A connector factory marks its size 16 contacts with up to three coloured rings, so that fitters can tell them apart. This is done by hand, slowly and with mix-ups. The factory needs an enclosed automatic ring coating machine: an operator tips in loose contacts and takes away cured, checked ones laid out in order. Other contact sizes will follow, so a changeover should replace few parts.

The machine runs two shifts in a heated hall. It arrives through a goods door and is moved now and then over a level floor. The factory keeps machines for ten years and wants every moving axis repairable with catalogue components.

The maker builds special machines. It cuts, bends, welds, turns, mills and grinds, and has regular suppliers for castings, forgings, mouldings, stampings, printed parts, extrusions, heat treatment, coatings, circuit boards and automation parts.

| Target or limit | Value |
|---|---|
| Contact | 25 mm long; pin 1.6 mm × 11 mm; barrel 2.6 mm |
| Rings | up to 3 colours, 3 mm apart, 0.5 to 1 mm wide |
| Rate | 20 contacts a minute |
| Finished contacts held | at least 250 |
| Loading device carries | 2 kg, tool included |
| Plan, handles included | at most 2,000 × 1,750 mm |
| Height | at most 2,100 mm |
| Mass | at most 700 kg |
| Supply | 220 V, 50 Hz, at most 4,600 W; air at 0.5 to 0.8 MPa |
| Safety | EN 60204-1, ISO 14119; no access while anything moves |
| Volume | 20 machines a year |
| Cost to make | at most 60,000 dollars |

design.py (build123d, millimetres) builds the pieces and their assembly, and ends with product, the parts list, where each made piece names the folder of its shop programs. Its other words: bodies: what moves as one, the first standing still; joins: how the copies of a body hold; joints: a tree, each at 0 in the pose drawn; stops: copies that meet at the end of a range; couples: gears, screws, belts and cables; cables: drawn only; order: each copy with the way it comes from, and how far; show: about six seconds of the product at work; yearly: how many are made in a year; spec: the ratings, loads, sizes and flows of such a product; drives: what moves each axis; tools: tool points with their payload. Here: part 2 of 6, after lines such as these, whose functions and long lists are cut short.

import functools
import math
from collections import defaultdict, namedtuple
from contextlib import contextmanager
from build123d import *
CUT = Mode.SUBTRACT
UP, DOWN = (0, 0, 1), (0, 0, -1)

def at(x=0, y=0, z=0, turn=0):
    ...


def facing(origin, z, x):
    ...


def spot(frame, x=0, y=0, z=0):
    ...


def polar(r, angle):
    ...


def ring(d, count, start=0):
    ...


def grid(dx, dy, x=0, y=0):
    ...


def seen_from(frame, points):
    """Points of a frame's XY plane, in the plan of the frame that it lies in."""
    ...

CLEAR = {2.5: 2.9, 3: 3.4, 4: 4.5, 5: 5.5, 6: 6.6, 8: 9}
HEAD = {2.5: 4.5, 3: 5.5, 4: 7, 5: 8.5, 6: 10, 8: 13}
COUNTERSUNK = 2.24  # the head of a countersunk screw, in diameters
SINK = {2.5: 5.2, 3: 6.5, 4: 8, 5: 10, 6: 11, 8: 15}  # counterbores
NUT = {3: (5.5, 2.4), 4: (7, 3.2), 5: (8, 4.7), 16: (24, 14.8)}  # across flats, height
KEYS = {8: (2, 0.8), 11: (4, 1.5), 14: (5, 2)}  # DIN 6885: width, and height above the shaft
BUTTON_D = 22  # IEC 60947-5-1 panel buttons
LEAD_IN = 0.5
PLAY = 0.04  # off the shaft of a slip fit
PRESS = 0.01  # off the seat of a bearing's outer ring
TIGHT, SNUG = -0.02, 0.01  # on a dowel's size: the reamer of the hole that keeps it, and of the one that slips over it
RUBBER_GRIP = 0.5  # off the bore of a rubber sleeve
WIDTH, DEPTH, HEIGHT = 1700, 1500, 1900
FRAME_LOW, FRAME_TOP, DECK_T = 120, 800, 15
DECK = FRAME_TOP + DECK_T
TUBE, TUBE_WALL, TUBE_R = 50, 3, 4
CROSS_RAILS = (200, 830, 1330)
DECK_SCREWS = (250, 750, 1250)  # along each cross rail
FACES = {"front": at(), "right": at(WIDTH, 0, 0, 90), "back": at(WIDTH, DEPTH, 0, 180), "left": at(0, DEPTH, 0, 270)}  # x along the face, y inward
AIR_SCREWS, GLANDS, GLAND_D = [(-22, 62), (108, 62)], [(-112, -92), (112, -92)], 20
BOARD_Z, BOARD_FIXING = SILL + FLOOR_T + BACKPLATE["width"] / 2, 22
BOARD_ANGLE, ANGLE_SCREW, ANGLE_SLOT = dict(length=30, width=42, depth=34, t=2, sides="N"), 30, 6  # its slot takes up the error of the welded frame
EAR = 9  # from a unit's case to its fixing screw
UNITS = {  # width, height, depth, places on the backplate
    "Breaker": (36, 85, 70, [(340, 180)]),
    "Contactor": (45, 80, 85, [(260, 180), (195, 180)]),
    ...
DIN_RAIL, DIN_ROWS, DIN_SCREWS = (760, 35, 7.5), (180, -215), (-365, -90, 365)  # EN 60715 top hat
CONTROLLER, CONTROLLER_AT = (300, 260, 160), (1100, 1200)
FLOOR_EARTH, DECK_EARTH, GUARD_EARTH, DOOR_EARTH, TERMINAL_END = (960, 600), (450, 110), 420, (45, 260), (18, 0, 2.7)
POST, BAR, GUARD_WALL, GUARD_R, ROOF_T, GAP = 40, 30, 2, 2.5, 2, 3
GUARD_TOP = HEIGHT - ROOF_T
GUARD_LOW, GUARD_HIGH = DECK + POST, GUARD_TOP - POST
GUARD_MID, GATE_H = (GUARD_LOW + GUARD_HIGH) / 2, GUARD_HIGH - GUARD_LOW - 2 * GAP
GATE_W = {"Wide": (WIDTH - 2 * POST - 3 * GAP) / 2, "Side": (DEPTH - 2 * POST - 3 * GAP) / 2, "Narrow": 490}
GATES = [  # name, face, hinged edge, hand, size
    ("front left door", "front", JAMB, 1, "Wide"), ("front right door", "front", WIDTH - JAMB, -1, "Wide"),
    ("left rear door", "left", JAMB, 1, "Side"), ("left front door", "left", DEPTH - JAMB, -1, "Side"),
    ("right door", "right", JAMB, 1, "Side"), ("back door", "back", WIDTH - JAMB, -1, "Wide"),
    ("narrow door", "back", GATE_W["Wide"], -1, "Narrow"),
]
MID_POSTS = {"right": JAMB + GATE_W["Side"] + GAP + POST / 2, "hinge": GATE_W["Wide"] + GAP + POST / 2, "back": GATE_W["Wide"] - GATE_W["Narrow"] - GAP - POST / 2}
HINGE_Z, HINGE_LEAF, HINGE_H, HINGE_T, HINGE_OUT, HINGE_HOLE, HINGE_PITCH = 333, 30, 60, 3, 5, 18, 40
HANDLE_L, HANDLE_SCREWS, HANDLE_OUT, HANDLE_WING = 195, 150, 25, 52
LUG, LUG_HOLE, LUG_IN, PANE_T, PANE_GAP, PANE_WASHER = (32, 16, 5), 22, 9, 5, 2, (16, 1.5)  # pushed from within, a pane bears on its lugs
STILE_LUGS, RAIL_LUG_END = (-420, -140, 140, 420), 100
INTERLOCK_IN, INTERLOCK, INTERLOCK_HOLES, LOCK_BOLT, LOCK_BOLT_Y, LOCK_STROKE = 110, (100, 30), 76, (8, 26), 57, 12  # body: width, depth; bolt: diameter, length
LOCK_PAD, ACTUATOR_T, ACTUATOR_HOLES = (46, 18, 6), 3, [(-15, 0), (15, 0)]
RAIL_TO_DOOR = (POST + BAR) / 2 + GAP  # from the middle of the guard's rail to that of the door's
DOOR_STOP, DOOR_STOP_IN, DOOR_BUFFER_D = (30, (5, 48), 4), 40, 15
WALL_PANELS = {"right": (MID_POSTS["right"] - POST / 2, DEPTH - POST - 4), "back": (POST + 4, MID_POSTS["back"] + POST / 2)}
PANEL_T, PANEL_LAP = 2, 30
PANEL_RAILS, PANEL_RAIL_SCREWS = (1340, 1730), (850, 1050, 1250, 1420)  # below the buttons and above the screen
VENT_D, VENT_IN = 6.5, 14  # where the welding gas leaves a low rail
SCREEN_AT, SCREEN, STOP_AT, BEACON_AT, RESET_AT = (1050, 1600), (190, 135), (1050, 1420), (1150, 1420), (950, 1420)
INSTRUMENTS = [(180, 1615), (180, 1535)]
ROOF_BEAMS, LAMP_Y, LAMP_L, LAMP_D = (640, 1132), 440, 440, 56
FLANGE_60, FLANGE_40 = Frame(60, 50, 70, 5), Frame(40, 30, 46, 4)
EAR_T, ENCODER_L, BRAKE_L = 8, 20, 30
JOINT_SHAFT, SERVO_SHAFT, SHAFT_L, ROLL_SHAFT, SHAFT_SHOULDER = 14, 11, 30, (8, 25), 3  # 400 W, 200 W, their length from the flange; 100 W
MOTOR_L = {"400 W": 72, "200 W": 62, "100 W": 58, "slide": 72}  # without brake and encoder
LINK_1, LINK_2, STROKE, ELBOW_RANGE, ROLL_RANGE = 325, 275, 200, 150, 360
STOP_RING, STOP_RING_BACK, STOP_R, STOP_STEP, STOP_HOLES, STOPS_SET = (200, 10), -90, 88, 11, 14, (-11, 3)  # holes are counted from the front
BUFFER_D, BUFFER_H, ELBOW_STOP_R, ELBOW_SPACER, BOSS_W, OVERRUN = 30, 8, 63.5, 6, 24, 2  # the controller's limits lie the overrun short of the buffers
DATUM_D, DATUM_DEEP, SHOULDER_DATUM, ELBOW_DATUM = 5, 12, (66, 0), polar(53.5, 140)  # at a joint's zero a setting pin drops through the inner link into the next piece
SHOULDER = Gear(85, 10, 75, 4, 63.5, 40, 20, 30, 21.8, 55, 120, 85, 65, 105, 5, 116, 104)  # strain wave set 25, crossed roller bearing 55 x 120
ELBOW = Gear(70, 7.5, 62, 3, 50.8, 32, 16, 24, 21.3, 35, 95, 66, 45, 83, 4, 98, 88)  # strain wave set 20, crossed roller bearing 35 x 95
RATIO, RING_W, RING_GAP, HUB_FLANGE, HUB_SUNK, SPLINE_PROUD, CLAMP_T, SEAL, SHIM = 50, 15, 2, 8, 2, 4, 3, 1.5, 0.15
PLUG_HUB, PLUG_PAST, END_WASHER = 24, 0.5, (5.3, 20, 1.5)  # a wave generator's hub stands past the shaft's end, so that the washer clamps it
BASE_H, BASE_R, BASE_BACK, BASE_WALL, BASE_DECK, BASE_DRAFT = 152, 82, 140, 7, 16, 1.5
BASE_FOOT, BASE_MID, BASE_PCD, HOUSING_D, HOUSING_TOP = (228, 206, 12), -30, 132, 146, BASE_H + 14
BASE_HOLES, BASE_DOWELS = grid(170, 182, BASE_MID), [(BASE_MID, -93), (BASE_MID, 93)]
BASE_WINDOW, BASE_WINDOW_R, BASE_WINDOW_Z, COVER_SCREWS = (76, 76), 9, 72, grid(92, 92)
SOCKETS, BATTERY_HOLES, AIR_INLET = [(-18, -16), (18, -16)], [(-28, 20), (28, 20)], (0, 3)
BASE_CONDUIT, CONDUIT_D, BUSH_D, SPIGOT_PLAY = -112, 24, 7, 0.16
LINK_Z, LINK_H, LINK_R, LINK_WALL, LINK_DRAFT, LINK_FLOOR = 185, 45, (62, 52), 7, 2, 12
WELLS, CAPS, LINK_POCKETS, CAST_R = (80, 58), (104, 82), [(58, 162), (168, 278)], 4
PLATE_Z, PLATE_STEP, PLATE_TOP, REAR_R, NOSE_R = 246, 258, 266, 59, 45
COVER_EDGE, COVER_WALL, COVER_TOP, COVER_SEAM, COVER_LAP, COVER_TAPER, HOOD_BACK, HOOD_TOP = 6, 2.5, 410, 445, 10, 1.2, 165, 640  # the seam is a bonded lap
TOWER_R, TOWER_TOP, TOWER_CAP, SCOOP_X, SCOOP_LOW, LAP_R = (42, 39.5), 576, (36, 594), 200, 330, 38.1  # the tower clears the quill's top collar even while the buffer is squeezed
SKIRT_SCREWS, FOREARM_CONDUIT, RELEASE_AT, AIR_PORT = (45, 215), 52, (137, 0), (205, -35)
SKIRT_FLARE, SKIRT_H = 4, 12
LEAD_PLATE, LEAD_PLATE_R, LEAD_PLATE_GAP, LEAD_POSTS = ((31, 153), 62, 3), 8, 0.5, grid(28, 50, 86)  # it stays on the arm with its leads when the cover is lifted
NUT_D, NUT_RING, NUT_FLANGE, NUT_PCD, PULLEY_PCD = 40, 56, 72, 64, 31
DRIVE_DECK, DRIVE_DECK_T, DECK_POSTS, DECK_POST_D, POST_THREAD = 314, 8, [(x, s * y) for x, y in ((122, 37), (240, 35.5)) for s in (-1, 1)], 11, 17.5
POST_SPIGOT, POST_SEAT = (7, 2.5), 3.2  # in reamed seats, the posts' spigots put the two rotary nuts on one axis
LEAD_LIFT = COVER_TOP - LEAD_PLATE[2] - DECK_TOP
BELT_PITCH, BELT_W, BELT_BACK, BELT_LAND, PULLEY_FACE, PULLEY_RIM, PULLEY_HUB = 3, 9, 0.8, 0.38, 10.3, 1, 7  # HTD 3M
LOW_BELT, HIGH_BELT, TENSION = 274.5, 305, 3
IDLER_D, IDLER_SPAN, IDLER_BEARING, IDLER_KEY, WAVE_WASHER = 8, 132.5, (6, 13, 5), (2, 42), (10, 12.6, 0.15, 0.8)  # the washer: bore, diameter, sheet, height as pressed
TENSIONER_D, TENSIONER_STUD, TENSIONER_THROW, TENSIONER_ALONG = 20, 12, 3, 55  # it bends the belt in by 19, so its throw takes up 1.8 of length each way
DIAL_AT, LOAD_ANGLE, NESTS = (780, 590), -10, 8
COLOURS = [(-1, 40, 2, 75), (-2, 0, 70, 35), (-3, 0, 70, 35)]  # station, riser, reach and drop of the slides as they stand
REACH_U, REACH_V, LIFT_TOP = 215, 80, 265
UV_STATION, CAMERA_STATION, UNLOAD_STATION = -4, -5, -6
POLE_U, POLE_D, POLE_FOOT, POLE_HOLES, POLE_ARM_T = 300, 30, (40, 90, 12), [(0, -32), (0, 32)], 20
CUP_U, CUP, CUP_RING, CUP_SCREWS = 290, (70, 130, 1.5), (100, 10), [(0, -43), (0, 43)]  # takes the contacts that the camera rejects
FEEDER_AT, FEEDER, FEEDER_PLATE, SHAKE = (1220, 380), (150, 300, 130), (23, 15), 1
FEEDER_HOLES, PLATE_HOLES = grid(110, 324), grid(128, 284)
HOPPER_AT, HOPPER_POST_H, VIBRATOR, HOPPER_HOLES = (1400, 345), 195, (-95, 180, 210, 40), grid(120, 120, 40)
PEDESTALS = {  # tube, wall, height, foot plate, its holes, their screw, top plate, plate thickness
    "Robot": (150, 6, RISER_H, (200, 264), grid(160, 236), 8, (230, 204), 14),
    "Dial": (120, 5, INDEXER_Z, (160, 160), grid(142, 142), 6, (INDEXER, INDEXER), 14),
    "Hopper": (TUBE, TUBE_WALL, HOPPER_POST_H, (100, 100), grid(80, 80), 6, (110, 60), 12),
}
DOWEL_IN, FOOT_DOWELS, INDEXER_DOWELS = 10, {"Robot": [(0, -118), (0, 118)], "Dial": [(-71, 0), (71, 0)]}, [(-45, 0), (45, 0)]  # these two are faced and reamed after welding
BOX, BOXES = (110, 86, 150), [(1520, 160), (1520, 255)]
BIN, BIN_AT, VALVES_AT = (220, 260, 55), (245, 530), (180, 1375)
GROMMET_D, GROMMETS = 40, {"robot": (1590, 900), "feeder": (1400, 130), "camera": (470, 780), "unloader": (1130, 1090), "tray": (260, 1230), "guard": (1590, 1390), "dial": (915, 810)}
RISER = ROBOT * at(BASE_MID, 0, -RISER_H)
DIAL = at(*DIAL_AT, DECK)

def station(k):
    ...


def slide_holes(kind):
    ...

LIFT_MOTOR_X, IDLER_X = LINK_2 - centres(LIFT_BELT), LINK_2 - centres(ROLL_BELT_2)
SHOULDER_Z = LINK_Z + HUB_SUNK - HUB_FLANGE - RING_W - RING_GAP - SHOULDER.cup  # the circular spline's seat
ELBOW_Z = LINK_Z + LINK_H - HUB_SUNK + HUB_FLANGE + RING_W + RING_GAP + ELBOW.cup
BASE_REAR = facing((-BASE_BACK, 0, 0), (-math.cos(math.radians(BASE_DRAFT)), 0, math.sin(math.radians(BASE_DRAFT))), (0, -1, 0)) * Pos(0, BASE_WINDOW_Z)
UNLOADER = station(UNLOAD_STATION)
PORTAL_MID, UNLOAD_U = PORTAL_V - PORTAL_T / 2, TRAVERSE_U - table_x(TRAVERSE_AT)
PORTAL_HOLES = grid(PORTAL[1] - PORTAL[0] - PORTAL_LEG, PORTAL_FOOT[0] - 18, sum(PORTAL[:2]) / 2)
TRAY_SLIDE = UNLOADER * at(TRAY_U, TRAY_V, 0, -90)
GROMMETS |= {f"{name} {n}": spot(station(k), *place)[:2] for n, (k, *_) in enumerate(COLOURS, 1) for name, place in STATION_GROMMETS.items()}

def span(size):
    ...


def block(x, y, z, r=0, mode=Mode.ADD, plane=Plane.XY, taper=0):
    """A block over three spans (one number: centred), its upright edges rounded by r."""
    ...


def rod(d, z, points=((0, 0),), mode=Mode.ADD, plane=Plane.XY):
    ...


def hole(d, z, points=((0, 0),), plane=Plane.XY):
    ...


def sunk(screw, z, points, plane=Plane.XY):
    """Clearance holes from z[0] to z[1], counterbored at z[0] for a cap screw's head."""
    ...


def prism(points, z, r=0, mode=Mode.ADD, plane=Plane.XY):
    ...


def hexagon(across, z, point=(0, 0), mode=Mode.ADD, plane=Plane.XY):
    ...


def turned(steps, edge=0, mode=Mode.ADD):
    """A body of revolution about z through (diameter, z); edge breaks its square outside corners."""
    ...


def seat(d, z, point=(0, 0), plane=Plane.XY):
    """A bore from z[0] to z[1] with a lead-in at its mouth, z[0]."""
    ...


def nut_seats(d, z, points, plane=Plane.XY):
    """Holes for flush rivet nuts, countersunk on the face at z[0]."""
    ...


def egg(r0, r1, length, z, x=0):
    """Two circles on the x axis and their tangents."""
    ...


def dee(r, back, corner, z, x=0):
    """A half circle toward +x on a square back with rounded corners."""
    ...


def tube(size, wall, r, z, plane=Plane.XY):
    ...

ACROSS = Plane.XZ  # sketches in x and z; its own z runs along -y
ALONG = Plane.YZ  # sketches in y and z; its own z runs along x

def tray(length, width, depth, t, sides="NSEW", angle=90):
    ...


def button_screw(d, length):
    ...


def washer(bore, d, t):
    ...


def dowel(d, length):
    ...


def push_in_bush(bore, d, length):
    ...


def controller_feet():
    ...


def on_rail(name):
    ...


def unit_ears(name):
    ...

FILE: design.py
def make_backplate_angle():
    with BuildPart() as angle:
        tray(**BOARD_ANGLE)
        with BuildSketch():
            with Locations((0, BOARD_ANGLE["width"] / 2 - ANGLE_SCREW)):
                SlotCenterToCenter(ANGLE_SLOT, CLEAR[4], 90)
        extrude(amount=BOARD_ANGLE["t"], mode=CUT)
        hole(CLEAR[5], (-BOARD_ANGLE["width"], 0), [(0, BOARD_FIXING)], ACROSS)
    return angle.part


def control_unit(name):  # a case with a terminal row at each end, and a rail clip or two fixing ears
    (w, h, d, _), (_, rail, high) = UNITS[name], DIN_RAIL
    with BuildPart() as unit:
        block(w, h, ((high - 3) * on_rail(name), d - 12), 2)
        block(w, h - 30, (d - 12, d), 2)
        if on_rail(name):
            block(w, rail + 0.04, (high - 1.02, high), mode=CUT)
            block(w, rail - 3, (0, high), mode=CUT)
        else:
            block(16, h + 4 * EAR, (0, 3), 3)
            hole(CLEAR[4], (0, 3), unit_ears(name))
        count = min(int(w // 12), 8)
        hole(5, (d - 16, d - 12), [((k - (count - 1) / 2) * (w / count), s * (h / 2 - 7)) for k in range(count) for s in (-1, 1)])
    return unit.part


def make_breaker():
    return control_unit("Breaker")


def make_contactor():
    return control_unit("Contactor")


def make_safety_relay():
    return control_unit("Safety relay")


def make_power_supply():
    return control_unit("Power supply")


def make_plc():
    return control_unit("PLC")


def make_servo_drive():
    return control_unit("Servo drive")


def make_vision_computer():
    return control_unit("Vision computer")


def make_uv_driver():
    return control_unit("UV driver")


def make_terminal_block():
    return control_unit("Terminal block")


def make_robot_controller():
    w, d, h = CONTROLLER
    with BuildPart() as case:
        block(w, d, (0, h), 4)
        block(w + 4 * EAR, d - 30, (0, 3), 4)
        hole(CLEAR[5], (0, 3), controller_feet())
        for k in range(7):
            block((20, 130), (-d / 2, 2 - d / 2), (30 + 15 * k, 36 + 15 * k), mode=CUT)
    return case.part


def rail_length(face):
    return (WIDTH if face in ("front", "back") else DEPTH) - 2 * POST


def rail_screws(face):
    return [POST + rail_length(face) * k for k in (0.08, 0.4, 0.92)]


def box_ears():
    return [(s * (BOX[0] / 2 + EAR), 0) for s in (-1, 1)]


def valve_ears():
    return [(s * 85, 0) for s in (-1, 1)]


def deck_taps():
    """The deck's tapped holes by thread."""
    taps = defaultdict(list)
    for frame, kind in ((RISER, "Robot"), (DIAL, "Dial"), (at(*HOPPER_AT), "Hopper")):
        taps[PEDESTALS[kind][5]] += seen_from(frame, PEDESTALS[kind][4])
    for face, frame in FACES.items():
        taps[6] += seen_from(frame, [(x, POST / 2) for x in rail_screws(face)])
    for k, *_ in COLOURS:
        taps[5] += seen_from(station(k) * at(REACH_U, REACH_V), slide_holes("Short"))
    for k in (UV_STATION, CAMERA_STATION):
        taps[5] += seen_from(station(k) * at(POLE_U), POLE_HOLES)
    taps[6] += seen_from(UNLOADER * at(0, PORTAL_MID), PORTAL_HOLES)
    taps[5] += seen_from(TRAY_SLIDE, slide_holes("Tray")) + seen_from(at(*FEEDER_AT), FEEDER_HOLES)
    taps[5].append(DECK_EARTH)
    taps[4] += seen_from(UNLOADER * at(CUP_U), CUP_SCREWS)
    taps[4] += [p for box in BOXES for p in seen_from(at(*box), box_ears())] + seen_from(at(*VALVES_AT), valve_ears())
    return taps


def deck_screws():
    return [(x, y) for x in (TUBE / 2, *CROSS_RAILS, WIDTH - TUBE / 2) for y in (DECK_SCREWS if x not in CROSS_RAILS[1:] else DECK_SCREWS[2:])]


def make_deck():
    with BuildPart() as deck:
        block((0, WIDTH), (0, DEPTH), (0, DECK_T), TUBE_R)
        hole(GROMMET_D, (0, DECK_T), [*GROMMETS.values(), DIAL_AT])
        hole(6 + TIGHT, (0, DECK_T), seen_from(RISER, FOOT_DOWELS["Robot"]) + seen_from(DIAL, FOOT_DOWELS["Dial"]))
        with Locations(*[(*p, DECK_T) for p in deck_screws()]):
            CounterSinkHole(CLEAR[6] / 2, COUNTERSUNK * 3, DECK_T, 90)
        for d, points in deck_taps().items():
            hole(d, (0, DECK_T), points)
    return deck.part


def make_grommet():
    with BuildPart() as grommet:
        turned([(34, -DECK_T - 2), (GROMMET_D + 1, -DECK_T - 2), (GROMMET_D + 3, -DECK_T), (GROMMET_D, -DECK_T), (GROMMET_D, 0), (GROMMET_D + 8, 0), (GROMMET_D + 6, 3), (34, 3)])
    return grommet.part


# Guard: polished stainless tube, welded, with seven glazed doors


def guard_tube(length, plane=ALONG):
    tube(POST, GUARD_WALL, GUARD_R, span(length), plane)


def hinge_heights():
    return [z + s * HINGE_PITCH / 2 for z in (-HINGE_Z, HINGE_Z) for s in (-1, 1)]


HINGE_ON_POST = POST / 2 + GAP / 2 - HINGE_HOLE


def make_guard_post():
    with BuildPart() as post:
        guard_tube(GUARD_TOP - DECK, Plane.XY)
        nut_seats(4, (POST / 2, 0), [(HINGE_ON_POST, z) for z in hinge_heights()], ACROSS)
        nut_seats(4, (-POST / 2, 0), [(HINGE_ON_POST, z) for z in hinge_heights()], ALONG)
    return post.part


def make_plain_post():
    with BuildPart() as post:
        guard_tube(GUARD_TOP - DECK, Plane.XY)
    return post.part


def make_mid_post():
    with BuildPart() as post:
        guard_tube(GUARD_HIGH - GUARD_LOW, Plane.XY)
    return post.part


def make_hinge_post():
    with BuildPart() as post:
        guard_tube(GUARD_HIGH - GUARD_LOW, Plane.XY)
        nut_seats(4, (POST / 2, 0), [(-HINGE_ON_POST, z) for z in hinge_heights()], ACROSS)
    return post.part


def interlocks(face):
    return [x + hand * (GATE_W[size] - INTERLOCK_IN) for _, side, x, hand, size in GATES if side == face]


def panel_screws(face):
    return [WALL_PANELS[face][0] + 60, WALL_PANELS[face][1] - 60] if face in WALL_PANELS else []


def inner_screws(face, top):
    """Where along a rail's inner wall the panels and door locks are screwed on."""
    return panel_screws(face) + [x + s * INTERLOCK_HOLES / 2 for x in interlocks(face) for s in (-1, 1) if top]


def guard_rail(face, top):
    with BuildPart() as rail:
        guard_tube((POST, POST + rail_length(face)))
        nut_seats(4, (-POST / 2, 0), [(x, 0) for x in inner_screws(face, top)], ACROSS)
        points = [(x, 0) for x in rail_screws(face)]
        if top:
            nut_seats(4, (POST / 2, 0), points)
        else:
            hole(12, (0, POST), points)
            hole(CLEAR[6], (-POST, 0), points)
            hole(VENT_D, (0, POST), [(POST + VENT_IN, 0), (POST + rail_length(face) - VENT_IN, 0)], ACROSS)
            nut_seats(5, (-POST / 2, 0), [(GUARD_EARTH, 0)] * (face == "back"), ACROSS)
    return rail.part


def make_front_top_rail():
    return guard_rail("front", True)


def make_right_top_rail():
    return guard_rail("right", True)


def make_back_top_rail():
    return guard_rail("back", True)


def make_left_top_rail():
    return guard_rail("left", True)


def make_front_low_rail():
    return guard_rail("front", False)


def make_right_low_rail():
    return guard_rail("right", False)


def make_back_low_rail():
    return guard_rail("back", False)


def make_left_low_rail():
    return guard_rail("left", False)


def make_panel_rail():
    with BuildPart() as rail:
        guard_tube((MID_POSTS["right"] + POST / 2, DEPTH - POST))
        nut_seats(4, (-POST / 2, 0), [(x, 0) for x in PANEL_RAIL_SCREWS], ACROSS)
    return rail.part


def lamp_ears():
    return [(0, s * (LAMP_L / 2 + EAR)) for s in (-1, 1)]


def make_lamp_beam():
    with BuildPart() as beam:
        guard_tube((POST, DEPTH - POST))
        nut_seats(4, (-POST / 2, 0), [(LAMP_Y + y, 0) for _, y in lamp_ears()])
    return beam.part


def make_camera_beam():
    with BuildPart() as beam:
        guard_tube((POST, DEPTH - POST))
        for d, z in ((CLEAR[5], -POST), (SINK[5], POST)):  # the screws go in through the upper wall
            hole(d, (0, z), [(FEEDER_AT[1] + y, 0) for _, y in POLE_HOLES])
    return beam.part


def roof_screws():
    return [p for face, frame in FACES.items() for p in seen_from(frame, [(x, POST / 2) for x in rail_screws(face)])]


def make_roof():
    with BuildPart() as roof:
        block((0, WIDTH), (0, DEPTH), (0, ROOF_T), GUARD_R)
        hole(CLEAR[4], (0, ROOF_T), roof_screws())
    return roof.part


def panel_holes(face):
    stiffened = [(x, z) for x in PANEL_RAIL_SCREWS for z in PANEL_RAILS if face == "right"]
    return [(x, z) for x in panel_screws(face) for z in (GUARD_LOW - POST / 2, GUARD_HIGH + POST / 2)] + stiffened


def wall_panel(face):
    block(WALL_PANELS[face], (GUARD_LOW - PANEL_LAP, GUARD_HIGH + PANEL_LAP), (0, PANEL_T), 2)
    hole(CLEAR[4], (0, PANEL_T), panel_holes(face))


def screen_screws():
    return grid(SCREEN[0] + 20, SCREEN[1] - 20, *SCREEN_AT)


def make_operator_panel():
    with BuildPart() as panel:
        wall_panel("right")
        block((SCREEN_AT[0] - SCREEN[0] / 2, SCREEN_AT[0] + SCREEN[0] / 2), (SCREEN_AT[1] - SCREEN[1] / 2, SCREEN_AT[1] + SCREEN[1] / 2), (0, PANEL_T), 1, CUT)
        nut_seats(4, (PANEL_T, 0), screen_screws())
        hole(BUTTON_D + 0.3, (0, PANEL_T), [STOP_AT, BEACON_AT, RESET_AT])
    return panel.part


def instrument_ears():
    return [(s * 38, 0) for s in (-1, 1)]


def make_rear_panel():
    with BuildPart() as panel:
        wall_panel("back")
        hole(CLEAR[4], (0, PANEL_T), [(x + dx, z) for x, z in INSTRUMENTS for dx, _ in instrument_ears()])
    return panel.part


def mitred_bar(length):
    """A door's tube along z, mitred at both ends; its long side lies on x = 0, its outer face on y = 0."""
    tube(BAR, GUARD_WALL, GUARD_R, span(length), Plane(at(BAR / 2, BAR / 2)))
    for s in (-1, 1):
        prism([(-1, s * (length / 2 + 1)), (BAR + 1, s * (length / 2 + 1)), (BAR + 1, s * (length / 2 - BAR - 1))], (-BAR, 0), mode=CUT, plane=ACROSS)


def make_hinge_stile():
    with BuildPart() as stile:
        mitred_bar(GATE_H)
        nut_seats(4, (0, -BAR / 2), [(HINGE_HOLE - GAP / 2, z) for z in hinge_heights()], ACROSS)
    return stile.part


def make_handle_stile():
    with BuildPart() as stile:
        mitred_bar(GATE_H)
        nut_seats(4, (0, -BAR / 2), [(BAR / 2 - 5, s * HANDLE_SCREWS / 2) for s in (-1, 1)], ACROSS)
    return stile.part


def door_rail(size):
    with BuildPart() as rail:
        mitred_bar(GATE_W[size])
    return rail.part


def make_wide_door_rail():
    return door_rail("Wide")


def make_side_door_rail():
    return door_rail("Side")


def make_narrow_door_rail():
    return door_rail("Narrow")


def lugs(size):
    """Where the lugs stand in a door's opening, and which way they point."""
    w = GATE_W[size]
    along = (RAIL_LUG_END, w / 2, w - RAIL_LUG_END) if size != "Narrow" else (RAIL_LUG_END, w - RAIL_LUG_END)
    return [at(x, z, 0, turn) for x, turn in ((BAR, 0), (w - BAR, 180)) for z in STILE_LUGS] + [at(x, s * (GATE_H / 2 - BAR), 0, -90 * s) for x in along for s in (-1, 1)]


def make_pane_lug():
    with BuildPart() as lug:
        block((0, LUG[0]), LUG[1], (-LUG[2], 0), 1.5)
        hole(4, (-LUG[2], 0), [(LUG_HOLE, 0)])
    return lug.part


def pane(size):
    with BuildPart() as sheet:
        block((BAR + PANE_GAP, GATE_W[size] - BAR - PANE_GAP), GATE_H - 2 * (BAR + PANE_GAP), (0, PANE_T), 3)
        hole(CLEAR[6], (0, PANE_T), [spot(lug, LUG_HOLE)[:2] for lug in lugs(size)])  # room for the sheet to grow
    return sheet.part


def make_wide_pane():
    return pane("Wide")


def make_side_pane():
    return pane("Side")


def make_narrow_pane():
    return pane("Narrow")


def make_pane_screw():
    d, t = PANE_WASHER
    with BuildPart() as screw:
        with Locations((0, 0, t)):
            add(button_screw(4, 12))
        rod(d, (0, t))
    return screw.part


HANDLE_SECTION = [(-8, 0), (12, 0), (12, -HANDLE_OUT + 5), (HANDLE_WING - 12, -HANDLE_OUT + 3), (HANDLE_WING - 2.5, -HANDLE_OUT + 9), (HANDLE_WING, -HANDLE_OUT + 7),
                  (HANDLE_WING - 11, -HANDLE_OUT), (12, -HANDLE_OUT + 2), (9, -HANDLE_OUT + 4), (9, -3), (-8, -3)]


def make_door_handle():
    with BuildPart() as handle:
        prism(HANDLE_SECTION, HANDLE_L)
        hole(CLEAR[4], (0, 3), [(0, s * HANDLE_SCREWS / 2) for s in (-1, 1)], ACROSS)
    return handle.part


def hinge_leaf(side):
    block((side * 2, side * HINGE_LEAF), HINGE_H, (HINGE_OUT - HINGE_T, HINGE_OUT), 2, plane=Plane(Rot(-90, 0, 0)))
    hole(CLEAR[4], (-HINGE_OUT, 0), [(side * HINGE_HOLE, s * HINGE_PITCH / 2) for s in (-1, 1)], ACROSS)


def make_fixed_leaf():
    with BuildPart() as leaf:
        hinge_leaf(-1)
        rod(2 * HINGE_OUT, HINGE_H)
        hole(2 * HINGE_OUT + 0.6, HINGE_H / 2 + 0.1)
        rod(5, HINGE_H)
    return leaf.part


def make_moving_leaf():
    with BuildPart() as leaf:
        hinge_leaf(1)
        hole(2 * HINGE_OUT + 0.6, HINGE_H)
        rod(2 * HINGE_OUT, HINGE_H / 2)
        block((2, 8), (HINGE_OUT - HINGE_T, HINGE_OUT), HINGE_H / 2)
        hole(5.06, HINGE_H)
    return leaf.part


def make_door_interlock():  # z = 0 on the middle of the guard's top rail
    (w, deep), z = INTERLOCK, -RAIL_TO_DOOR
    with BuildPart() as lock:
        block(w, (POST, POST + deep), (-POST / 2, 12), 3)
        block(w, (POST + 4, POST + deep), (z - BAR / 2, -POST / 2), 3)
        block(30, (POST, POST + deep), (z - 3.5, z + 3.5), mode=CUT)
        hole(LOCK_BOLT[0] + PLAY, (z - 8, z - 8 + LOCK_BOLT[1] + LOCK_STROKE), [(0, LOCK_BOLT_Y)])
        for d, floor in ((CLEAR[4], POST), (SINK[4] + 1, POST + 5)):
            hole(d, (-POST - deep, -floor), [(s * INTERLOCK_HOLES / 2, 0) for s in (-1, 1)], ACROSS)
    return lock.part


def make_interlock_bolt():
    return dowel(*LOCK_BOLT)


def make_door_actuator():  # the coded tongue; the bolt has play in it, so that the buffers stop the door
    eye = LOCK_BOLT_Y - BAR - LOCK_PAD[2]
    with BuildPart() as actuator:
        block(*LOCK_PAD[:2], (0, ACTUATOR_T), 2)
        block(18, ACTUATOR_T, (ACTUATOR_T, eye + 10))
        block(12, (eye - 9, eye + 5), ACTUATOR_T, 4, CUT, ACROSS)
        hole(CLEAR[4], (0, ACTUATOR_T), ACTUATOR_HOLES)
    return actuator.part


def make_lock_pad():
    with BuildPart() as pad:
        block(*LOCK_PAD[:2], (-LOCK_PAD[2], 0), 2)
        hole(4, (-LOCK_PAD[2], 0), ACTUATOR_HOLES)
    return pad.part


def make_security_screw():
    return button_screw(4, 8)


def make_door_stop():  # its y runs from the middle of the guard's rail toward the door
    w, reach, t = DOOR_STOP
    with BuildPart() as plate:
        block(w, reach, (0, t), 4)
        hole(4, (0, t), [(0, RAIL_TO_DOOR)])
    return plate.part


def make_door_buffer():
    with BuildPart() as buffer:
        turned([(0, -6), (4, -6), (4, 0), (DOOR_BUFFER_D, 0), (DOOR_BUFFER_D, POST - BAR), (0, POST - BAR)], 0.4)
    return buffer.part


def make_lamp_holder():
    with BuildPart() as holder:
        block(30, LAMP_L + 4 * EAR, (-3, 0), 3)
        for s in (-1, 1):
            rod(LAMP_D + 6, (s * (LAMP_L / 2 - 40), s * LAMP_L / 2), [(0, -LAMP_D / 2 - 5)], plane=ACROSS)
        hole(CLEAR[4], (-3, 0), lamp_ears())
    return holder.part


def make_lamp_tube():
    with BuildPart() as lamp:
        rod(LAMP_D, LAMP_L - 80, [(0, -LAMP_D / 2 - 5)], plane=ACROSS)
    return lamp.part


def make_touch_screen():
    with BuildPart() as screen:
        block(SCREEN[0] + 36, SCREEN[1] + 16, (0, 6), 4)
        block(SCREEN[0] - 1, SCREEN[1] - 1, (-36, 0), 2)
        block(SCREEN[0] - 30, SCREEN[1] - 40, (5.5, 6), mode=CUT)
        hole(CLEAR[4], (0, 6), grid(SCREEN[0] + 20, SCREEN[1] - 20))
    return screen.part


def make_stop_button():
    with BuildPart() as button:
        turned([(0, -42), (20, -42), (20, -12), (BUTTON_D, -12), (BUTTON_D, 0), (30, 0), (30, 8), (20, 8), (20, 18), (40, 18), (40, 26), (28, 32), (0, 32)])
    return button.part


def push_button():
    with BuildPart() as button:
        turned([(0, -24), (18, -24), (18, -10), (BUTTON_D, -10), (BUTTON_D, 0), (25, 0), (24, 2), (17, 2), (17, 3.5), (0, 3.5)])
    return button.part


def make_reset_button():
    return push_button()


def make_status_lamp():
    with BuildPart() as lamp:
        turned([(0, -24), (20, -24), (20, -12), (BUTTON_D, -12), (BUTTON_D, 0), (45, 0), (45, 10), (38, 24), (20, 32), (0, 32)])
    return lamp.part


def make_instrument():
    with BuildPart() as meter:
        block(60, 66, (0, 22), 3)
        block(90, 14, (0, 3), 3)
        block(46, (-8, 24), (21, 22), mode=CUT)
        hole(CLEAR[4], (0, 3), instrument_ears())
    return meter.part


# Servo motors: the flange's face on z = 0, the shaft toward +z


def motor_holes(frame):
    return ring(frame.pcd, 4, 45)


def motor_section(frame, z):
    """The square case, its corners cut back so that a key reaches the flange's screws."""
    h, c = frame.size / 2, 0.32 * frame.size
    prism([p for x, y in ((1, 0), (0, 1), (-1, 0), (0, -1)) for p in ((x * h + y * (h - c), y * h - x * (h - c)), (x * h - y * (h - c), y * h + x * (h - c)))], z)


def motor_case(frame, length, shaft, tapped=False, closed=0):
    """closed: the length of the brake and encoder that are built into the case."""
    with BuildPart() as case:
        block(frame.size, frame.size, (-EAR_T, 0), 4)
        motor_section(frame, (-length - closed, -EAR_T))
        rod(frame.pilot - PLAY, (0, 2.5))
        block(0.3 * frame.size, (frame.size / 2, frame.size / 2 + 9), (-length + 2, -length + 22), 2)  # keyed socket
        if closed:
            block(0.3 * frame.size, (frame.size / 2, frame.size / 2 + 9), (-length - closed + 2, -length - closed + 16), 2)
        hole(frame.screw if tapped else CLEAR[frame.screw], (-EAR_T, 0), motor_holes(frame))
        hole(frame.size / 2 + 1, (-length + 8, -10))
        hole(shaft + 3.04, (-length, 2.5))
    return case.part


def motor_rotor(frame, length, shaft, end, tail=0, key=False, tapped=False):
    with BuildPart() as rotor:
        back = [(0, -length - tail), (8, -length - tail), (8, -length + 1)] if tail else [(0, -length + 1)]
        turned([*back, (shaft + 3, -length + 1), (shaft + 3, -length + 8.05), (frame.size / 2, -length + 8.05), (frame.size / 2, -10.05), (shaft + 3, -10.05),
                (shaft + 3, SHAFT_SHOULDER), (shaft - 0.01, SHAFT_SHOULDER), (shaft - 0.01, end), (0, end)], 0.3)
        if key:
            block(KEYS[shaft][0], (0, shaft / 2 + KEYS[shaft][1]), (SHAFT_SHOULDER + 4, end - 2))
        if tapped:
            hole(5, (end - 12, end))
    return rotor.part


def keyway(bore, z, turn):
    w, proud = KEYS[bore]
    block((0, bore / 2 + proud + 0.2), w + 0.02, z, mode=CUT, plane=Plane(at(turn=turn)))


def encoder(frame):
    with BuildPart() as cap:
        motor_section(frame, (-ENCODER_L, 0))
        block(0.3 * frame.size, (frame.size / 2, frame.size / 2 + 7), (-ENCODER_L + 3, -3), 2)
        hole(frame.size * 0.6, (-ENCODER_L + 3, -5))
        hole(8.1, (-5, 0))
    return cap.part


def make_shoulder_encoder():
    return encoder(FLANGE_60)


def make_roll_encoder():
    return encoder(FLANGE_40)


def joint_rotor():
    return motor_rotor(FLANGE_60, MOTOR_L["400 W"], JOINT_SHAFT, SHAFT_L, 10, key=True, tapped=True)


def make_shoulder_motor():
    return motor_case(FLANGE_60, MOTOR_L["400 W"], JOINT_SHAFT)


def make_shoulder_rotor():
    return joint_rotor()


def make_elbow_motor():
    return motor_case(FLANGE_60, MOTOR_L["400 W"], JOINT_SHAFT)


def make_elbow_rotor():
    return joint_rotor()


PULLEY_L = PULLEY_FACE + 2 * PULLEY_RIM


def make_lift_motor():
    return motor_case(FLANGE_60, MOTOR_L["200 W"], SERVO_SHAFT, True)


def make_lift_rotor():
    return motor_rotor(FLANGE_60, MOTOR_L["200 W"], SERVO_SHAFT, SHAFT_L, BRAKE_L + 10, key=True)


def make_lift_brake():  # coil, springs and armature round the disc
    with BuildPart() as brake:
        turned([(8.5, -BRAKE_L), (56, -BRAKE_L), (56, 0), (46, 0), (46, -5), (18, -5), (18, -13), (8.5, -13)], LEAD_IN)
    return brake.part


def make_brake_disc():
    with BuildPart() as disc:
        rod(44, (-4.95, -0.05))
        block(12, 12, (-12, -0.05), 2)
        hole(8, (-12, 0))
    return disc.part


def make_roll_motor():
    return motor_case(FLANGE_40, MOTOR_L["100 W"], ROLL_SHAFT[0], True)


def make_roll_rotor():
    return motor_rotor(FLANGE_40, MOTOR_L["100 W"], *ROLL_SHAFT, 10, key=True)


def make_slide_motor():
    return motor_case(FLANGE_60, MOTOR_L["slide"], SERVO_SHAFT, closed=ENCODER_L)


def make_braked_motor():
    return motor_case(FLANGE_60, MOTOR_L["slide"], SERVO_SHAFT, closed=ENCODER_L + BRAKE_L)

def make_slide_rotor():
    return motor_rotor(FLANGE_60, MOTOR_L["slide"], SERVO_SHAFT, SHAFT_L)


def make_braked_rotor():
    return make_slide_rotor()


# Shoulder and elbow drives: the circular spline's seat on z = 0, the motor toward +z


def bearing_z(gear):
    return -gear.cup - RING_GAP - RING_W


def spline_holes(gear):
    return ring(gear.pcd, 12)


def flange_holes(gear):
    return ring(gear.flange_pcd, 8, 22.5)


def outer_holes(gear):
    return ring(gear.outer_pcd, 8)


def hub_d(gear):
    return gear.inner_pcd + 2 * gear.ring_screw + 2


def circular_spline(gear):
    with BuildPart() as spline:
        turned([(gear.pd + 0.1, 0), (gear.od - 0.02, 0), (gear.od - 0.02, gear.w), (gear.pd + 0.1, gear.w)], LEAD_IN)
        hole(CLEAR[gear.screw], (0, gear.w), spline_holes(gear))
    return spline.part


def flexspline(gear):
    d, low = gear.pd - 0.4, -gear.cup
    with BuildPart() as cup:
        turned([(gear.bore, low), (gear.boss, low), (gear.boss, low + 0.4), (d - 5, low + 0.4), (d - 0.6, low + 2.6), (d - 0.6, -0.6), (d, 0), (d, gear.w),
                (d - 2, gear.w), (d - 2, low + 3), (d - 5.6, low + 1.1), (gear.boss, low + 1.1), (gear.boss, low + 5), (gear.bore, low + 5)])
        hole(CLEAR[gear.screw], (low, low + 5), ring(gear.boss_pcd, 8))
    return cup.part


def wave_generator(gear):
    d, race, top = gear.pd - 2.5, 0.82 * gear.pd, SHAFT_L - SHAFT_SHOULDER
    with BuildPart() as plug:
        turned([(JOINT_SHAFT, -PLUG_PAST), (PLUG_HUB, -PLUG_PAST), (PLUG_HUB, 0), (d, 0), (d, gear.w - 0.3), (race + 3, gear.w - 0.3), (race + 3, gear.w / 2), (race - 3, gear.w / 2),
                (race - 3, gear.w - 0.3), (PLUG_HUB, gear.w - 0.3), (PLUG_HUB, top), (JOINT_SHAFT, top)])
        keyway(JOINT_SHAFT, (-PLUG_PAST, top), -90)
    return plug.part


def outer_ring(gear):
    p = gear.rollers + 0.2
    with BuildPart() as race:
        turned([(p, 0), (gear.ring_od, 0), (gear.ring_od, RING_W), (p, RING_W), (p, RING_W / 2 + 4), (p + 8, RING_W / 2), (p, RING_W / 2 - 4)], LEAD_IN)
        hole(CLEAR[gear.ring_screw], (0, RING_W), outer_holes(gear))
        hole(HEAD[gear.ring_screw] + 1, (0, gear.ring_screw + 0.5), outer_holes(gear))
    return race.part


def inner_ring(gear):
    p = gear.rollers
    with BuildPart() as race:
        turned([(gear.ring_d, 0), (p, 0), (p, RING_W / 2 - 4), (p + 8, RING_W / 2), (p, RING_W / 2 + 4), (p, RING_W), (gear.ring_d, RING_W)], LEAD_IN)
        hole(gear.ring_screw, (0, RING_W), ring(gear.inner_pcd, 8))
    return race.part


def output_hub(gear):
    low, top, body = bearing_z(gear), -gear.cup - SHIM, gear.ring_d - PLAY
    with BuildPart() as hub:
        turned([(0, low - HUB_FLANGE), (hub_d(gear) - PLAY, low - HUB_FLANGE), (hub_d(gear) - PLAY, low), (body, low), (body, top - 1.5), (gear.boss, top - 1.5), (gear.boss, top),
                (gear.bore - PLAY, top), (gear.bore - PLAY, top + 3), (0, top + 3)], LEAD_IN)
        hole(gear.screw, (top - 3.5 * gear.screw, top), ring(gear.boss_pcd, 8))
        hole(CLEAR[gear.ring_screw], (low - HUB_FLANGE, low), ring(gear.inner_pcd, 8))
    return hub.part


def friction_shim(gear):
    """Under the flexspline's boss, whose screws alone would slip near the peak torque."""
    with BuildPart() as shim:
        rod(gear.boss, (0, SHIM))
        hole(gear.bore + 0.2, (0, SHIM))
        hole(CLEAR[gear.screw], (0, SHIM), ring(gear.boss_pcd, 8))
    return shim.part


def make_shoulder_shim():
    return friction_shim(SHOULDER)


def make_elbow_shim():
    return friction_shim(ELBOW)


def clamp_ring(gear):
    with BuildPart() as plate:
        rod(gear.boss + 1, (0, CLAMP_T))
        hole(gear.bore - 1, (0, CLAMP_T))
        hole(CLEAR[gear.screw], (0, CLAMP_T), ring(gear.boss_pcd, 8))
    return plate.part


def motor_flange(gear):
    low, top, d = gear.w - SPLINE_PROUD, SHAFT_L, gear.flange - 1  # it passes freely through the seat of its housing
    with BuildPart() as flange:
        turned([(gear.od + 4.2, low), (d, low), (d, top), (FLANGE_60.pilot, top), (FLANGE_60.pilot, gear.w + 6), (gear.od, gear.w + 6),
                (gear.od, low + 0.8 * SEAL), (gear.od + 4.2, low + 0.8 * SEAL)], LEAD_IN)
        hole(FLANGE_60.screw, (top - 11.5, top), motor_holes(FLANGE_60))
        hole(CLEAR[gear.ring_screw], (low, top), flange_holes(gear))
    return flange.part


def seal(gear):
    with BuildPart() as o_ring:
        Torus((gear.od + SEAL) / 2, SEAL / 2)
    return o_ring.part


def make_shoulder_spline():
    return circular_spline(SHOULDER)


def make_shoulder_flexspline():
    return flexspline(SHOULDER)


def make_shoulder_wave_generator():
    return wave_generator(SHOULDER)


def make_shoulder_outer_ring():
    return outer_ring(SHOULDER)


def make_shoulder_inner_ring():
    return inner_ring(SHOULDER)


def make_shoulder_hub():
    return output_hub(SHOULDER)


def make_shoulder_clamp_ring():
    return clamp_ring(SHOULDER)


def make_shoulder_flange():
    return motor_flange(SHOULDER)


def make_shoulder_seal():
    return seal(SHOULDER)


def make_elbow_spline():
    return circular_spline(ELBOW)


def make_elbow_flexspline():
    return flexspline(ELBOW)


def make_elbow_wave_generator():
    return wave_generator(ELBOW)


def make_elbow_outer_ring():
    return outer_ring(ELBOW)


def make_elbow_inner_ring():
    return inner_ring(ELBOW)


def make_elbow_hub():
    return output_hub(ELBOW)


def make_elbow_clamp_ring():
    return clamp_ring(ELBOW)


def make_elbow_flange():
    return motor_flange(ELBOW)


def make_elbow_seal():
    return seal(ELBOW)


def make_shaft_washer():
    return washer(*END_WASHER)


def make_shoulder_housing():
    g, top, rim = SHOULDER, SHOULDER.w - SPLINE_PROUD, SHOULDER_Z - BASE_H
    floor = bearing_z(g) + RING_W
    with BuildPart() as housing:
        turned([(g.ring_od, floor - 2), (HOUSING_D, floor - 2), (HOUSING_D, rim), (g.flange - SPIGOT_PLAY, rim), (g.flange - SPIGOT_PLAY, top), (g.od, top), (g.od, 0), (g.pd + 2.5, 0),
                (g.pd + 2.5, floor + 1), (g.rollers + 6, floor + 1), (g.rollers + 6, floor), (g.ring_od, floor)], LEAD_IN)
        hole(g.screw, (-14, 0), spline_holes(g))
        hole(g.ring_screw, (top - 16, top), flange_holes(g))
        hole(g.ring_screw, (floor, floor + 15), outer_holes(g))
        hole(CLEAR[5], (floor - 2, rim), ring(BASE_PCD, 8, 22.5))
        hole(DATUM_D + SNUG, (floor - 2, rim), [SHOULDER_DATUM])
    return housing.part


def make_stop_ring():
    d, t = STOP_RING
    with BuildPart() as plate:
        rod(d, (0, t))
        block((-d, STOP_RING_BACK), d, (0, t), mode=CUT)
        hole(SHOULDER.ring_od + 0.6, (0, t))
        hole(CLEAR[5], (0, t), ring(BASE_PCD, 8, 22.5))
        hole(DATUM_D + SNUG, (0, t), [SHOULDER_DATUM])
        hole(8, (0, t), [polar(STOP_R, k * STOP_STEP) for k in range(-STOP_HOLES, STOP_HOLES + 1)])
    return plate.part


def stop_buffer(height):
    """A sleeve that is pushed over the head of a stop screw."""
    with BuildPart() as sleeve:
        turned([(HEAD[8] - RUBBER_GRIP, 0), (BUFFER_D, 0), (BUFFER_D, height), (HEAD[8] - RUBBER_GRIP, height)], LEAD_IN)
    return sleeve.part


def make_shoulder_buffer():
    return stop_buffer(BUFFER_H)


def make_elbow_buffer():
    return stop_buffer(BUFFER_H + ELBOW_SPACER)


def make_stop_spacer():
    return washer(8.4, HEAD[8], ELBOW_SPACER)


def buffers_meet(r):
    """The angle between two buffers that touch on this radius."""
    return 2 * math.degrees(math.asin(BUFFER_D / 2 / r))


ELBOW_PILOT = 60


def make_elbow_housing():
    g, top, low = ELBOW, ELBOW.w - SPLINE_PROUD, PLATE_TOP - ELBOW_Z
    with BuildPart() as housing:
        turned([(g.pd + 2.2, low - 3), (ELBOW_PILOT - 3 - PLAY, low - 3), (ELBOW_PILOT - 3 - PLAY, low), (g.flange, low), (g.flange, top), (g.od, top), (g.od, 0), (g.pd + 2.2, 0)], LEAD_IN)
        hole(g.screw, (-6.5, 0), spline_holes(g))  # blind, so that no grease passes the seal
        hole(CLEAR[g.ring_screw], (low, top), flange_holes(g))
    return housing.part


# Base and links


def base_body(stock=0):
    """The outside of the base as cast, with this much stock on its top and its underside."""
    grown = stock * math.tan(math.radians(BASE_DRAFT))
    with BuildPart() as body:
        extrude(dee(BASE_R + grown, -BASE_BACK - grown, 24 + grown, -stock), BASE_H + 2 * stock, taper=BASE_DRAFT)
        block((BASE_R + 3 - BASE_FOOT[0] - grown, BASE_R + 3 + grown), BASE_FOOT[1] + 2 * grown, (-stock, BASE_FOOT[2] + 1.5), 14 + grown, taper=BASE_DRAFT)
        fillet(body.faces().filter_by(Axis.Z).sort_by(Axis.Z)[1].inner_wires()[0].edges(), 2.5)
    return body.part


def base_room(stock=0):
    grown = stock * math.tan(math.radians(BASE_DRAFT))
    with BuildPart() as room:
        extrude(dee(BASE_R - BASE_WALL + grown, BASE_WALL - BASE_BACK - grown, 17 + grown, -stock), BASE_H - BASE_DECK + stock, taper=BASE_DRAFT)
        fillet(room.edges().group_by(Axis.Z)[-1], CAST_R)
    return room.part


def base_window():
    with BuildPart() as window:
        block(*BASE_WINDOW, (-BASE_WALL - 2, 3), BASE_WINDOW_R, plane=Plane(BASE_REAR))
    return window.part


def make_robot_base():
    with BuildPart() as base:
        add(base_body())
        add(base_room(), mode=CUT)
        seat(SHOULDER.flange, (BASE_H, BASE_H - BASE_DECK))
        hole(5, (BASE_H - BASE_DECK - CAST_R, BASE_H), ring(BASE_PCD, 8, 22.5))
        hole(GLAND_D, (BASE_H - BASE_DECK, BASE_H), [(BASE_CONDUIT, 0)])
        hole(DATUM_D + TIGHT, (BASE_H - DATUM_DEEP, BASE_H), [SHOULDER_DATUM])
        hole(6 + SNUG, (0, BASE_FOOT[2] + 2), BASE_DOWELS)
        hole(CLEAR[8], (0, BASE_FOOT[2]), BASE_HOLES)
        hole(SINK[8], (BASE_FOOT[2], BASE_FOOT[2] + 2), BASE_HOLES)
        add(base_window(), mode=CUT)
        hole(4, (-BASE_WALL - 2, 1), COVER_SCREWS, Plane(BASE_REAR))
    return base.part


def make_base_cover():
    with BuildPart() as cover:
        block(106, 106, (0, 2), 6)
        hole(CLEAR[4], (0, 2), COVER_SCREWS)
        hole(GLAND_D + 0.3, (0, 2), SOCKETS)
        hole(CLEAR[3], (0, 2), BATTERY_HOLES)
        hole(BUSH_D, (0, 2), [AIR_INLET])
    return cover.part


def make_base_socket():
    with BuildPart() as socket:
        turned([(0, -14), (GLAND_D, -14), (GLAND_D, 0), (27, 0), (27, 3), (22, 3), (22, 12), (25, 12), (25, 26), (18, 26), (16, 40), (0, 40)], LEAD_IN)
    return socket.part


def make_tube_bush():
    return push_in_bush(4.5, BUSH_D, DRIVE_DECK_T)


def make_encoder_battery():
    with BuildPart() as holder:
        block(64, 18, (0, 2), 2)
        block(44, 18, (2, 18), 2)
        hole(CLEAR[3], (0, 2), [(x, 0) for x, _ in BATTERY_HOLES])
    return holder.part


def make_conduit_gland():
    with BuildPart() as gland:
        turned([(0, -10), (GLAND_D, -10), (GLAND_D, 0), (28, 0), (28, 14), (32, 14), (32, 34), (0, 34)], LEAD_IN)
        hexagon(30, (0, 7))
        hole(16, (-10, 34))
        hole(CONDUIT_D + 0.5, (16, 34))
    return gland.part


def link_pocket(x0, x1, stock):
    grown = stock * math.tan(math.radians(LINK_DRAFT))
    half = [LINK_R[0] + (LINK_R[1] - LINK_R[0]) * x / LINK_1 - LINK_WALL - 1 + grown for x in (x0, x1)]
    with BuildPart() as pocket:
        with BuildSketch(Plane.XY.offset(-stock)) as mouth:
            Polygon((x0 - grown, -half[0]), (x1 + grown, -half[1]), (x1 + grown, half[1]), (x0 - grown, half[0]), align=None)
            for x, reach in ((0, STOP_R), (LINK_1, ELBOW_STOP_R)):  # bosses for the stop screws
                with Locations((x, 0)):
                    Rectangle(2 * (reach - grown) + BOSS_W, BOSS_W - 2 * grown, mode=CUT)
            fillet(mouth.vertices(), 10)
        extrude(amount=LINK_H - LINK_WALL + stock, taper=LINK_DRAFT)
        fillet(pocket.edges().group_by(Axis.Z)[-1], CAST_R)
    return pocket.part


def link_casting(stock=0):
    """The inner link as cast: widest at its top, ribbed from below, with this much stock on both faces."""
    less = (LINK_H + stock) * math.tan(math.radians(LINK_DRAFT))
    with BuildPart() as casting:
        extrude(egg(LINK_R[0] - less, LINK_R[1] - less, LINK_1, -stock), LINK_H + 2 * stock, taper=-LINK_DRAFT)
        for x0, x1 in LINK_POCKETS:
            add(link_pocket(x0, x1, stock), mode=CUT)
    return casting.part


def cap_holes(d):
    return ring(d - 10, 3)


def make_inner_link():
    with BuildPart() as link:
        add(link_casting())
        for gear, x, face, into, well, cap in ((SHOULDER, 0, 0, 1, WELLS[0], CAPS[0]), (ELBOW, LINK_1, LINK_H, -1, WELLS[1], CAPS[1])):
            floor, back = face + into * (HUB_SUNK + LINK_FLOOR), LINK_H - face
            seat(hub_d(gear), (face, face + into * HUB_SUNK), (x, 0))
            hole(well, (floor, back), [(x, 0)])
            hole(CLEAR[gear.ring_screw], (face, floor), seen_from(at(x), ring(gear.inner_pcd, 8)))
            hole(3, (back - into * 10, back), seen_from(at(x), cap_holes(cap)))
        hole(8, (0, 18), [(STOP_R, 0)])
        hole(8, (LINK_H - 20, LINK_H), [(LINK_1 - ELBOW_STOP_R, 0)])
        hole(DATUM_D + SNUG, (0, LINK_H), [SHOULDER_DATUM, *seen_from(at(LINK_1), [ELBOW_DATUM])])
    return link.part


def well_cap(d):
    with BuildPart() as cap:
        rod(d, (0, 2))
        hole(CLEAR[3], (0, 2), cap_holes(d))
    return cap.part


def make_shoulder_cap():
    return well_cap(CAPS[0])


def make_elbow_cap():
    return well_cap(CAPS[1])


def skirt_frames():
    """The cover's screws on the outer link's flanks; z points outward from the plate's edge."""
    a = math.degrees(math.acos((REAR_R - NOSE_R) / LINK_2))
    inset = REAR_R - COVER_WALL - 0.3
    return [at(turn=s * a) * facing((inset, -s * x, (PLATE_STEP + PLATE_TOP) / 2), (1, 0, 0), (0, 1, 0)) for x in SKIRT_SCREWS for s in (-1, 1)]


def make_outer_link():
    g, floor = ELBOW, ELBOW_Z + bearing_z(ELBOW) + RING_W
    with BuildPart() as link:
        extrude(egg(REAR_R, NOSE_R, LINK_2, PLATE_Z), PLATE_STEP - PLATE_Z)
        extrude(egg(REAR_R - COVER_WALL - 0.3, NOSE_R - COVER_WALL - 0.3, LINK_2, PLATE_STEP), PLATE_TOP - PLATE_STEP)
        seat(g.ring_od, (PLATE_Z, floor))
        hole(g.rollers + 6, (floor, floor + 1))
        seat(ELBOW_PILOT - 3, (PLATE_TOP, floor))
        hole(g.ring_screw, (floor, PLATE_TOP), outer_holes(g))
        hole(g.ring_screw, (floor, PLATE_TOP), flange_holes(g))
        seat(NUT_RING, (PLATE_Z, PLATE_TOP), (LINK_2, 0))
        hole(4, (PLATE_Z, PLATE_Z + 13), seen_from(at(LINK_2), ring(NUT_PCD, 6, 30)))
        seat(IDLER_BEARING[1] - PRESS, (PLATE_TOP, PLATE_TOP - IDLER_BEARING[2]), (IDLER_X, 0))
        hole(10.5, (PLATE_Z, PLATE_TOP), [(IDLER_X, 0)])
        hole(BUSH_D, (PLATE_Z, PLATE_TOP), [AIR_PORT])
        sunk(5, (PLATE_Z, PLATE_TOP), DECK_POSTS)
        hole(POST_SPIGOT[0] + SNUG, (PLATE_TOP - POST_SEAT, PLATE_TOP), DECK_POSTS)
        hole(8, (PLATE_Z, PLATE_TOP), [(ELBOW_STOP_R, 0)])
        hole(DATUM_D + SNUG, (PLATE_Z, PLATE_Z + 8), [ELBOW_DATUM])
        sunk(4, (PLATE_Z, PLATE_TOP), [spot(tensioner_frame(), TENSIONER_THROW)[:2]])
        for frame in skirt_frames():
            hole(3, (-9, 0), plane=Plane(frame))
    return link.part


def scoop(drop):
    """What the cover's flanks give up to the tower: a curve from the hood down to the nose."""
    x, z, nose = SCOOP_X - drop, SCOOP_LOW - drop, LINK_2 + NOSE_R + 5
    with BuildSketch(ACROSS.offset(-REAR_R - 5)) as side:
        with BuildLine():
            Spline((x, COVER_SEAM + 30), (x + 38, z + 48), (nose, z), tangents=((0, -1), (1, -0.1)))
            Polyline((nose, z), (nose, HOOD_TOP + 5), (x, HOOD_TOP + 5), (x, COVER_SEAM + 30))
        make_face()
    extrude(side.sketch, 2 * REAR_R + 10, dir=(0, -1, 0), mode=CUT)


@functools.cache
def cover_skin(wall=0):
    """The outer link's cover as one solid, or the room inside it."""
    slope = math.tan(math.radians(COVER_TAPER))
    low, rear, nose = PLATE_STEP - bool(wall), REAR_R - wall, NOSE_R - wall
    with BuildPart() as skin:
        extrude(egg(rear, nose, LINK_2, PLATE_TOP), COVER_TOP - wall - PLATE_TOP, dir=UP, taper=COVER_TAPER)
        fillet(skin.edges().group_by(Axis.Z)[-1], COVER_EDGE - wall)
        extrude(egg(rear, nose, LINK_2, low), PLATE_TOP - low, dir=UP)
        if not wall:
            add(hood_rim(slope))
        scoop(wall + 2 * bool(wall))
        back = HOOD_BACK + COVER_WALL if wall else HOOD_BACK + 2
        loft([dee(r - wall, back, 4, z, LINK_2) for r, z in zip(TOWER_R, (SCOOP_LOW - 12 - wall, TOWER_TOP - wall))], ruled=True)
        rod(TOWER_CAP[0] - 2 * wall, (TOWER_TOP - 5, TOWER_CAP[1] - wall), [(LINK_2, 0)])
    return skin.part


def hood_rim(slope):
    """The cover's flanks carried up behind the tower, where they close in an arch."""
    start = COVER_TOP - 2 * COVER_EDGE
    lean = (start - PLATE_TOP) * slope
    arch = REAR_R + (NOSE_R - REAR_R) * HOOD_BACK / LINK_2 - (HOOD_TOP - PLATE_TOP) * slope + 2
    with BuildPart() as rim:
        extrude(egg(REAR_R - lean, NOSE_R - lean, LINK_2, start), HOOD_TOP + 1 - start, dir=UP, taper=COVER_TAPER)
        prism([(-100, COVER_TOP - 1), (HOOD_BACK, COVER_TOP - 1), (HOOD_BACK, HOOD_TOP + 50), (-100, HOOD_TOP + 50)], 4 * REAR_R, 16, CUT, ACROSS)
        block((-100, HOOD_BACK - 12), 4 * REAR_R, (0, COVER_TOP), mode=CUT)
        with BuildSketch(ALONG.offset(HOOD_BACK - 20)):
            with Locations((0, HOOD_TOP)):
                Rectangle(4 * arch, 2 * arch)
            with Locations((0, HOOD_TOP - arch)):
                Circle(arch, mode=CUT)
        extrude(amount=80, mode=CUT)
        with BuildSketch(ALONG.offset(HOOD_BACK + 6)):  # the hollow of the arch
            with Locations((0, HOOD_TOP - arch - 20)):
                SlotCenterToCenter(40, 2 * arch - 20, 90)
        extrude(amount=60, mode=CUT)
    return rim.part


def cover_lap():
    """The tongue that the hood is bonded over, on a ledge inside the tower."""
    with BuildPart() as lap:
        for inset, z, mode in ((-0.7, (-5, 0), Mode.ADD), (0.1, (0, COVER_LAP), Mode.ADD), (2, (-5, COVER_LAP), CUT)):
            extrude(dee(LAP_R - inset, HOOD_BACK + COVER_WALL + inset, 4, COVER_SEAM + z[0], LINK_2), z[1] - z[0], mode=mode)
    return lap.part


def cover_skirt():  # the lip that flares at the cover's foot; it runs out at both ends, where the printer has no more room
    back = SKIRT_FLARE - 0.4
    with BuildPart() as skirt:
        extrude(egg(REAR_R + SKIRT_FLARE, NOSE_R + SKIRT_FLARE, LINK_2 - 2 * back, PLATE_STEP, back), SKIRT_H, dir=UP, taper=20)
        extrude(egg(REAR_R - 1, NOSE_R - 1, LINK_2, PLATE_STEP), SKIRT_H, dir=UP, mode=CUT)
    return skirt.part


def make_arm_cover():
    (x0, x1), w, _ = LEAD_PLATE
    with BuildPart() as cover:
        add(cover_skin())
        split(bisect_by=Plane.XY.offset(COVER_SEAM), keep=Keep.BOTTOM)
        add(cover_skin(COVER_WALL), mode=CUT)
        add(cover_lap())
        add(cover_skirt())
        block((x0 - LEAD_PLATE_GAP, x1 + LEAD_PLATE_GAP), w + 2 * LEAD_PLATE_GAP, (COVER_TOP - 5, COVER_TOP + 1), LEAD_PLATE_R + LEAD_PLATE_GAP, CUT)
        for frame in skirt_frames():
            hole(CLEAR[3], (0, 4), plane=Plane(frame))
            hole(SINK[3], (COVER_WALL + 0.3, 10), plane=Plane(frame))
    return cover.part


def make_arm_hood():
    with BuildPart() as hood:
        add(cover_skin())
        split(bisect_by=Plane.XY.offset(COVER_SEAM), keep=Keep.TOP)
        add(cover_skin(COVER_WALL), mode=CUT)
    return hood.part


def make_lead_plate():
    z = (-LEAD_PLATE[2], 0)
    with BuildPart() as plate:
        block(*LEAD_PLATE[:2], z, LEAD_PLATE_R)
        hole(GLAND_D + 0.5, z, [(FOREARM_CONDUIT, 0)])
        hole(BUTTON_D + 0.3, z, [RELEASE_AT])
        hole(CLEAR[4], z, LEAD_POSTS)
    return plate.part


def standoff(d, length):
    with BuildPart() as pillar:
        hexagon(NUT[d][0], (0, length))
        rod(d, (-2 * d, 0))
        hole(d, (length - 2 * d - 1, length))
    return pillar.part


def make_plate_standoff():
    return standoff(4, LEAD_LIFT)


def make_release_button():
    return push_button()


def tension_slots(d, z, points):
    with BuildSketch(Plane.XY.offset(z[0])) as slots:
        with Locations(*points):
            SlotCenterToCenter(TENSION, d)
    extrude(slots.sketch, z[1] - z[0], mode=CUT)
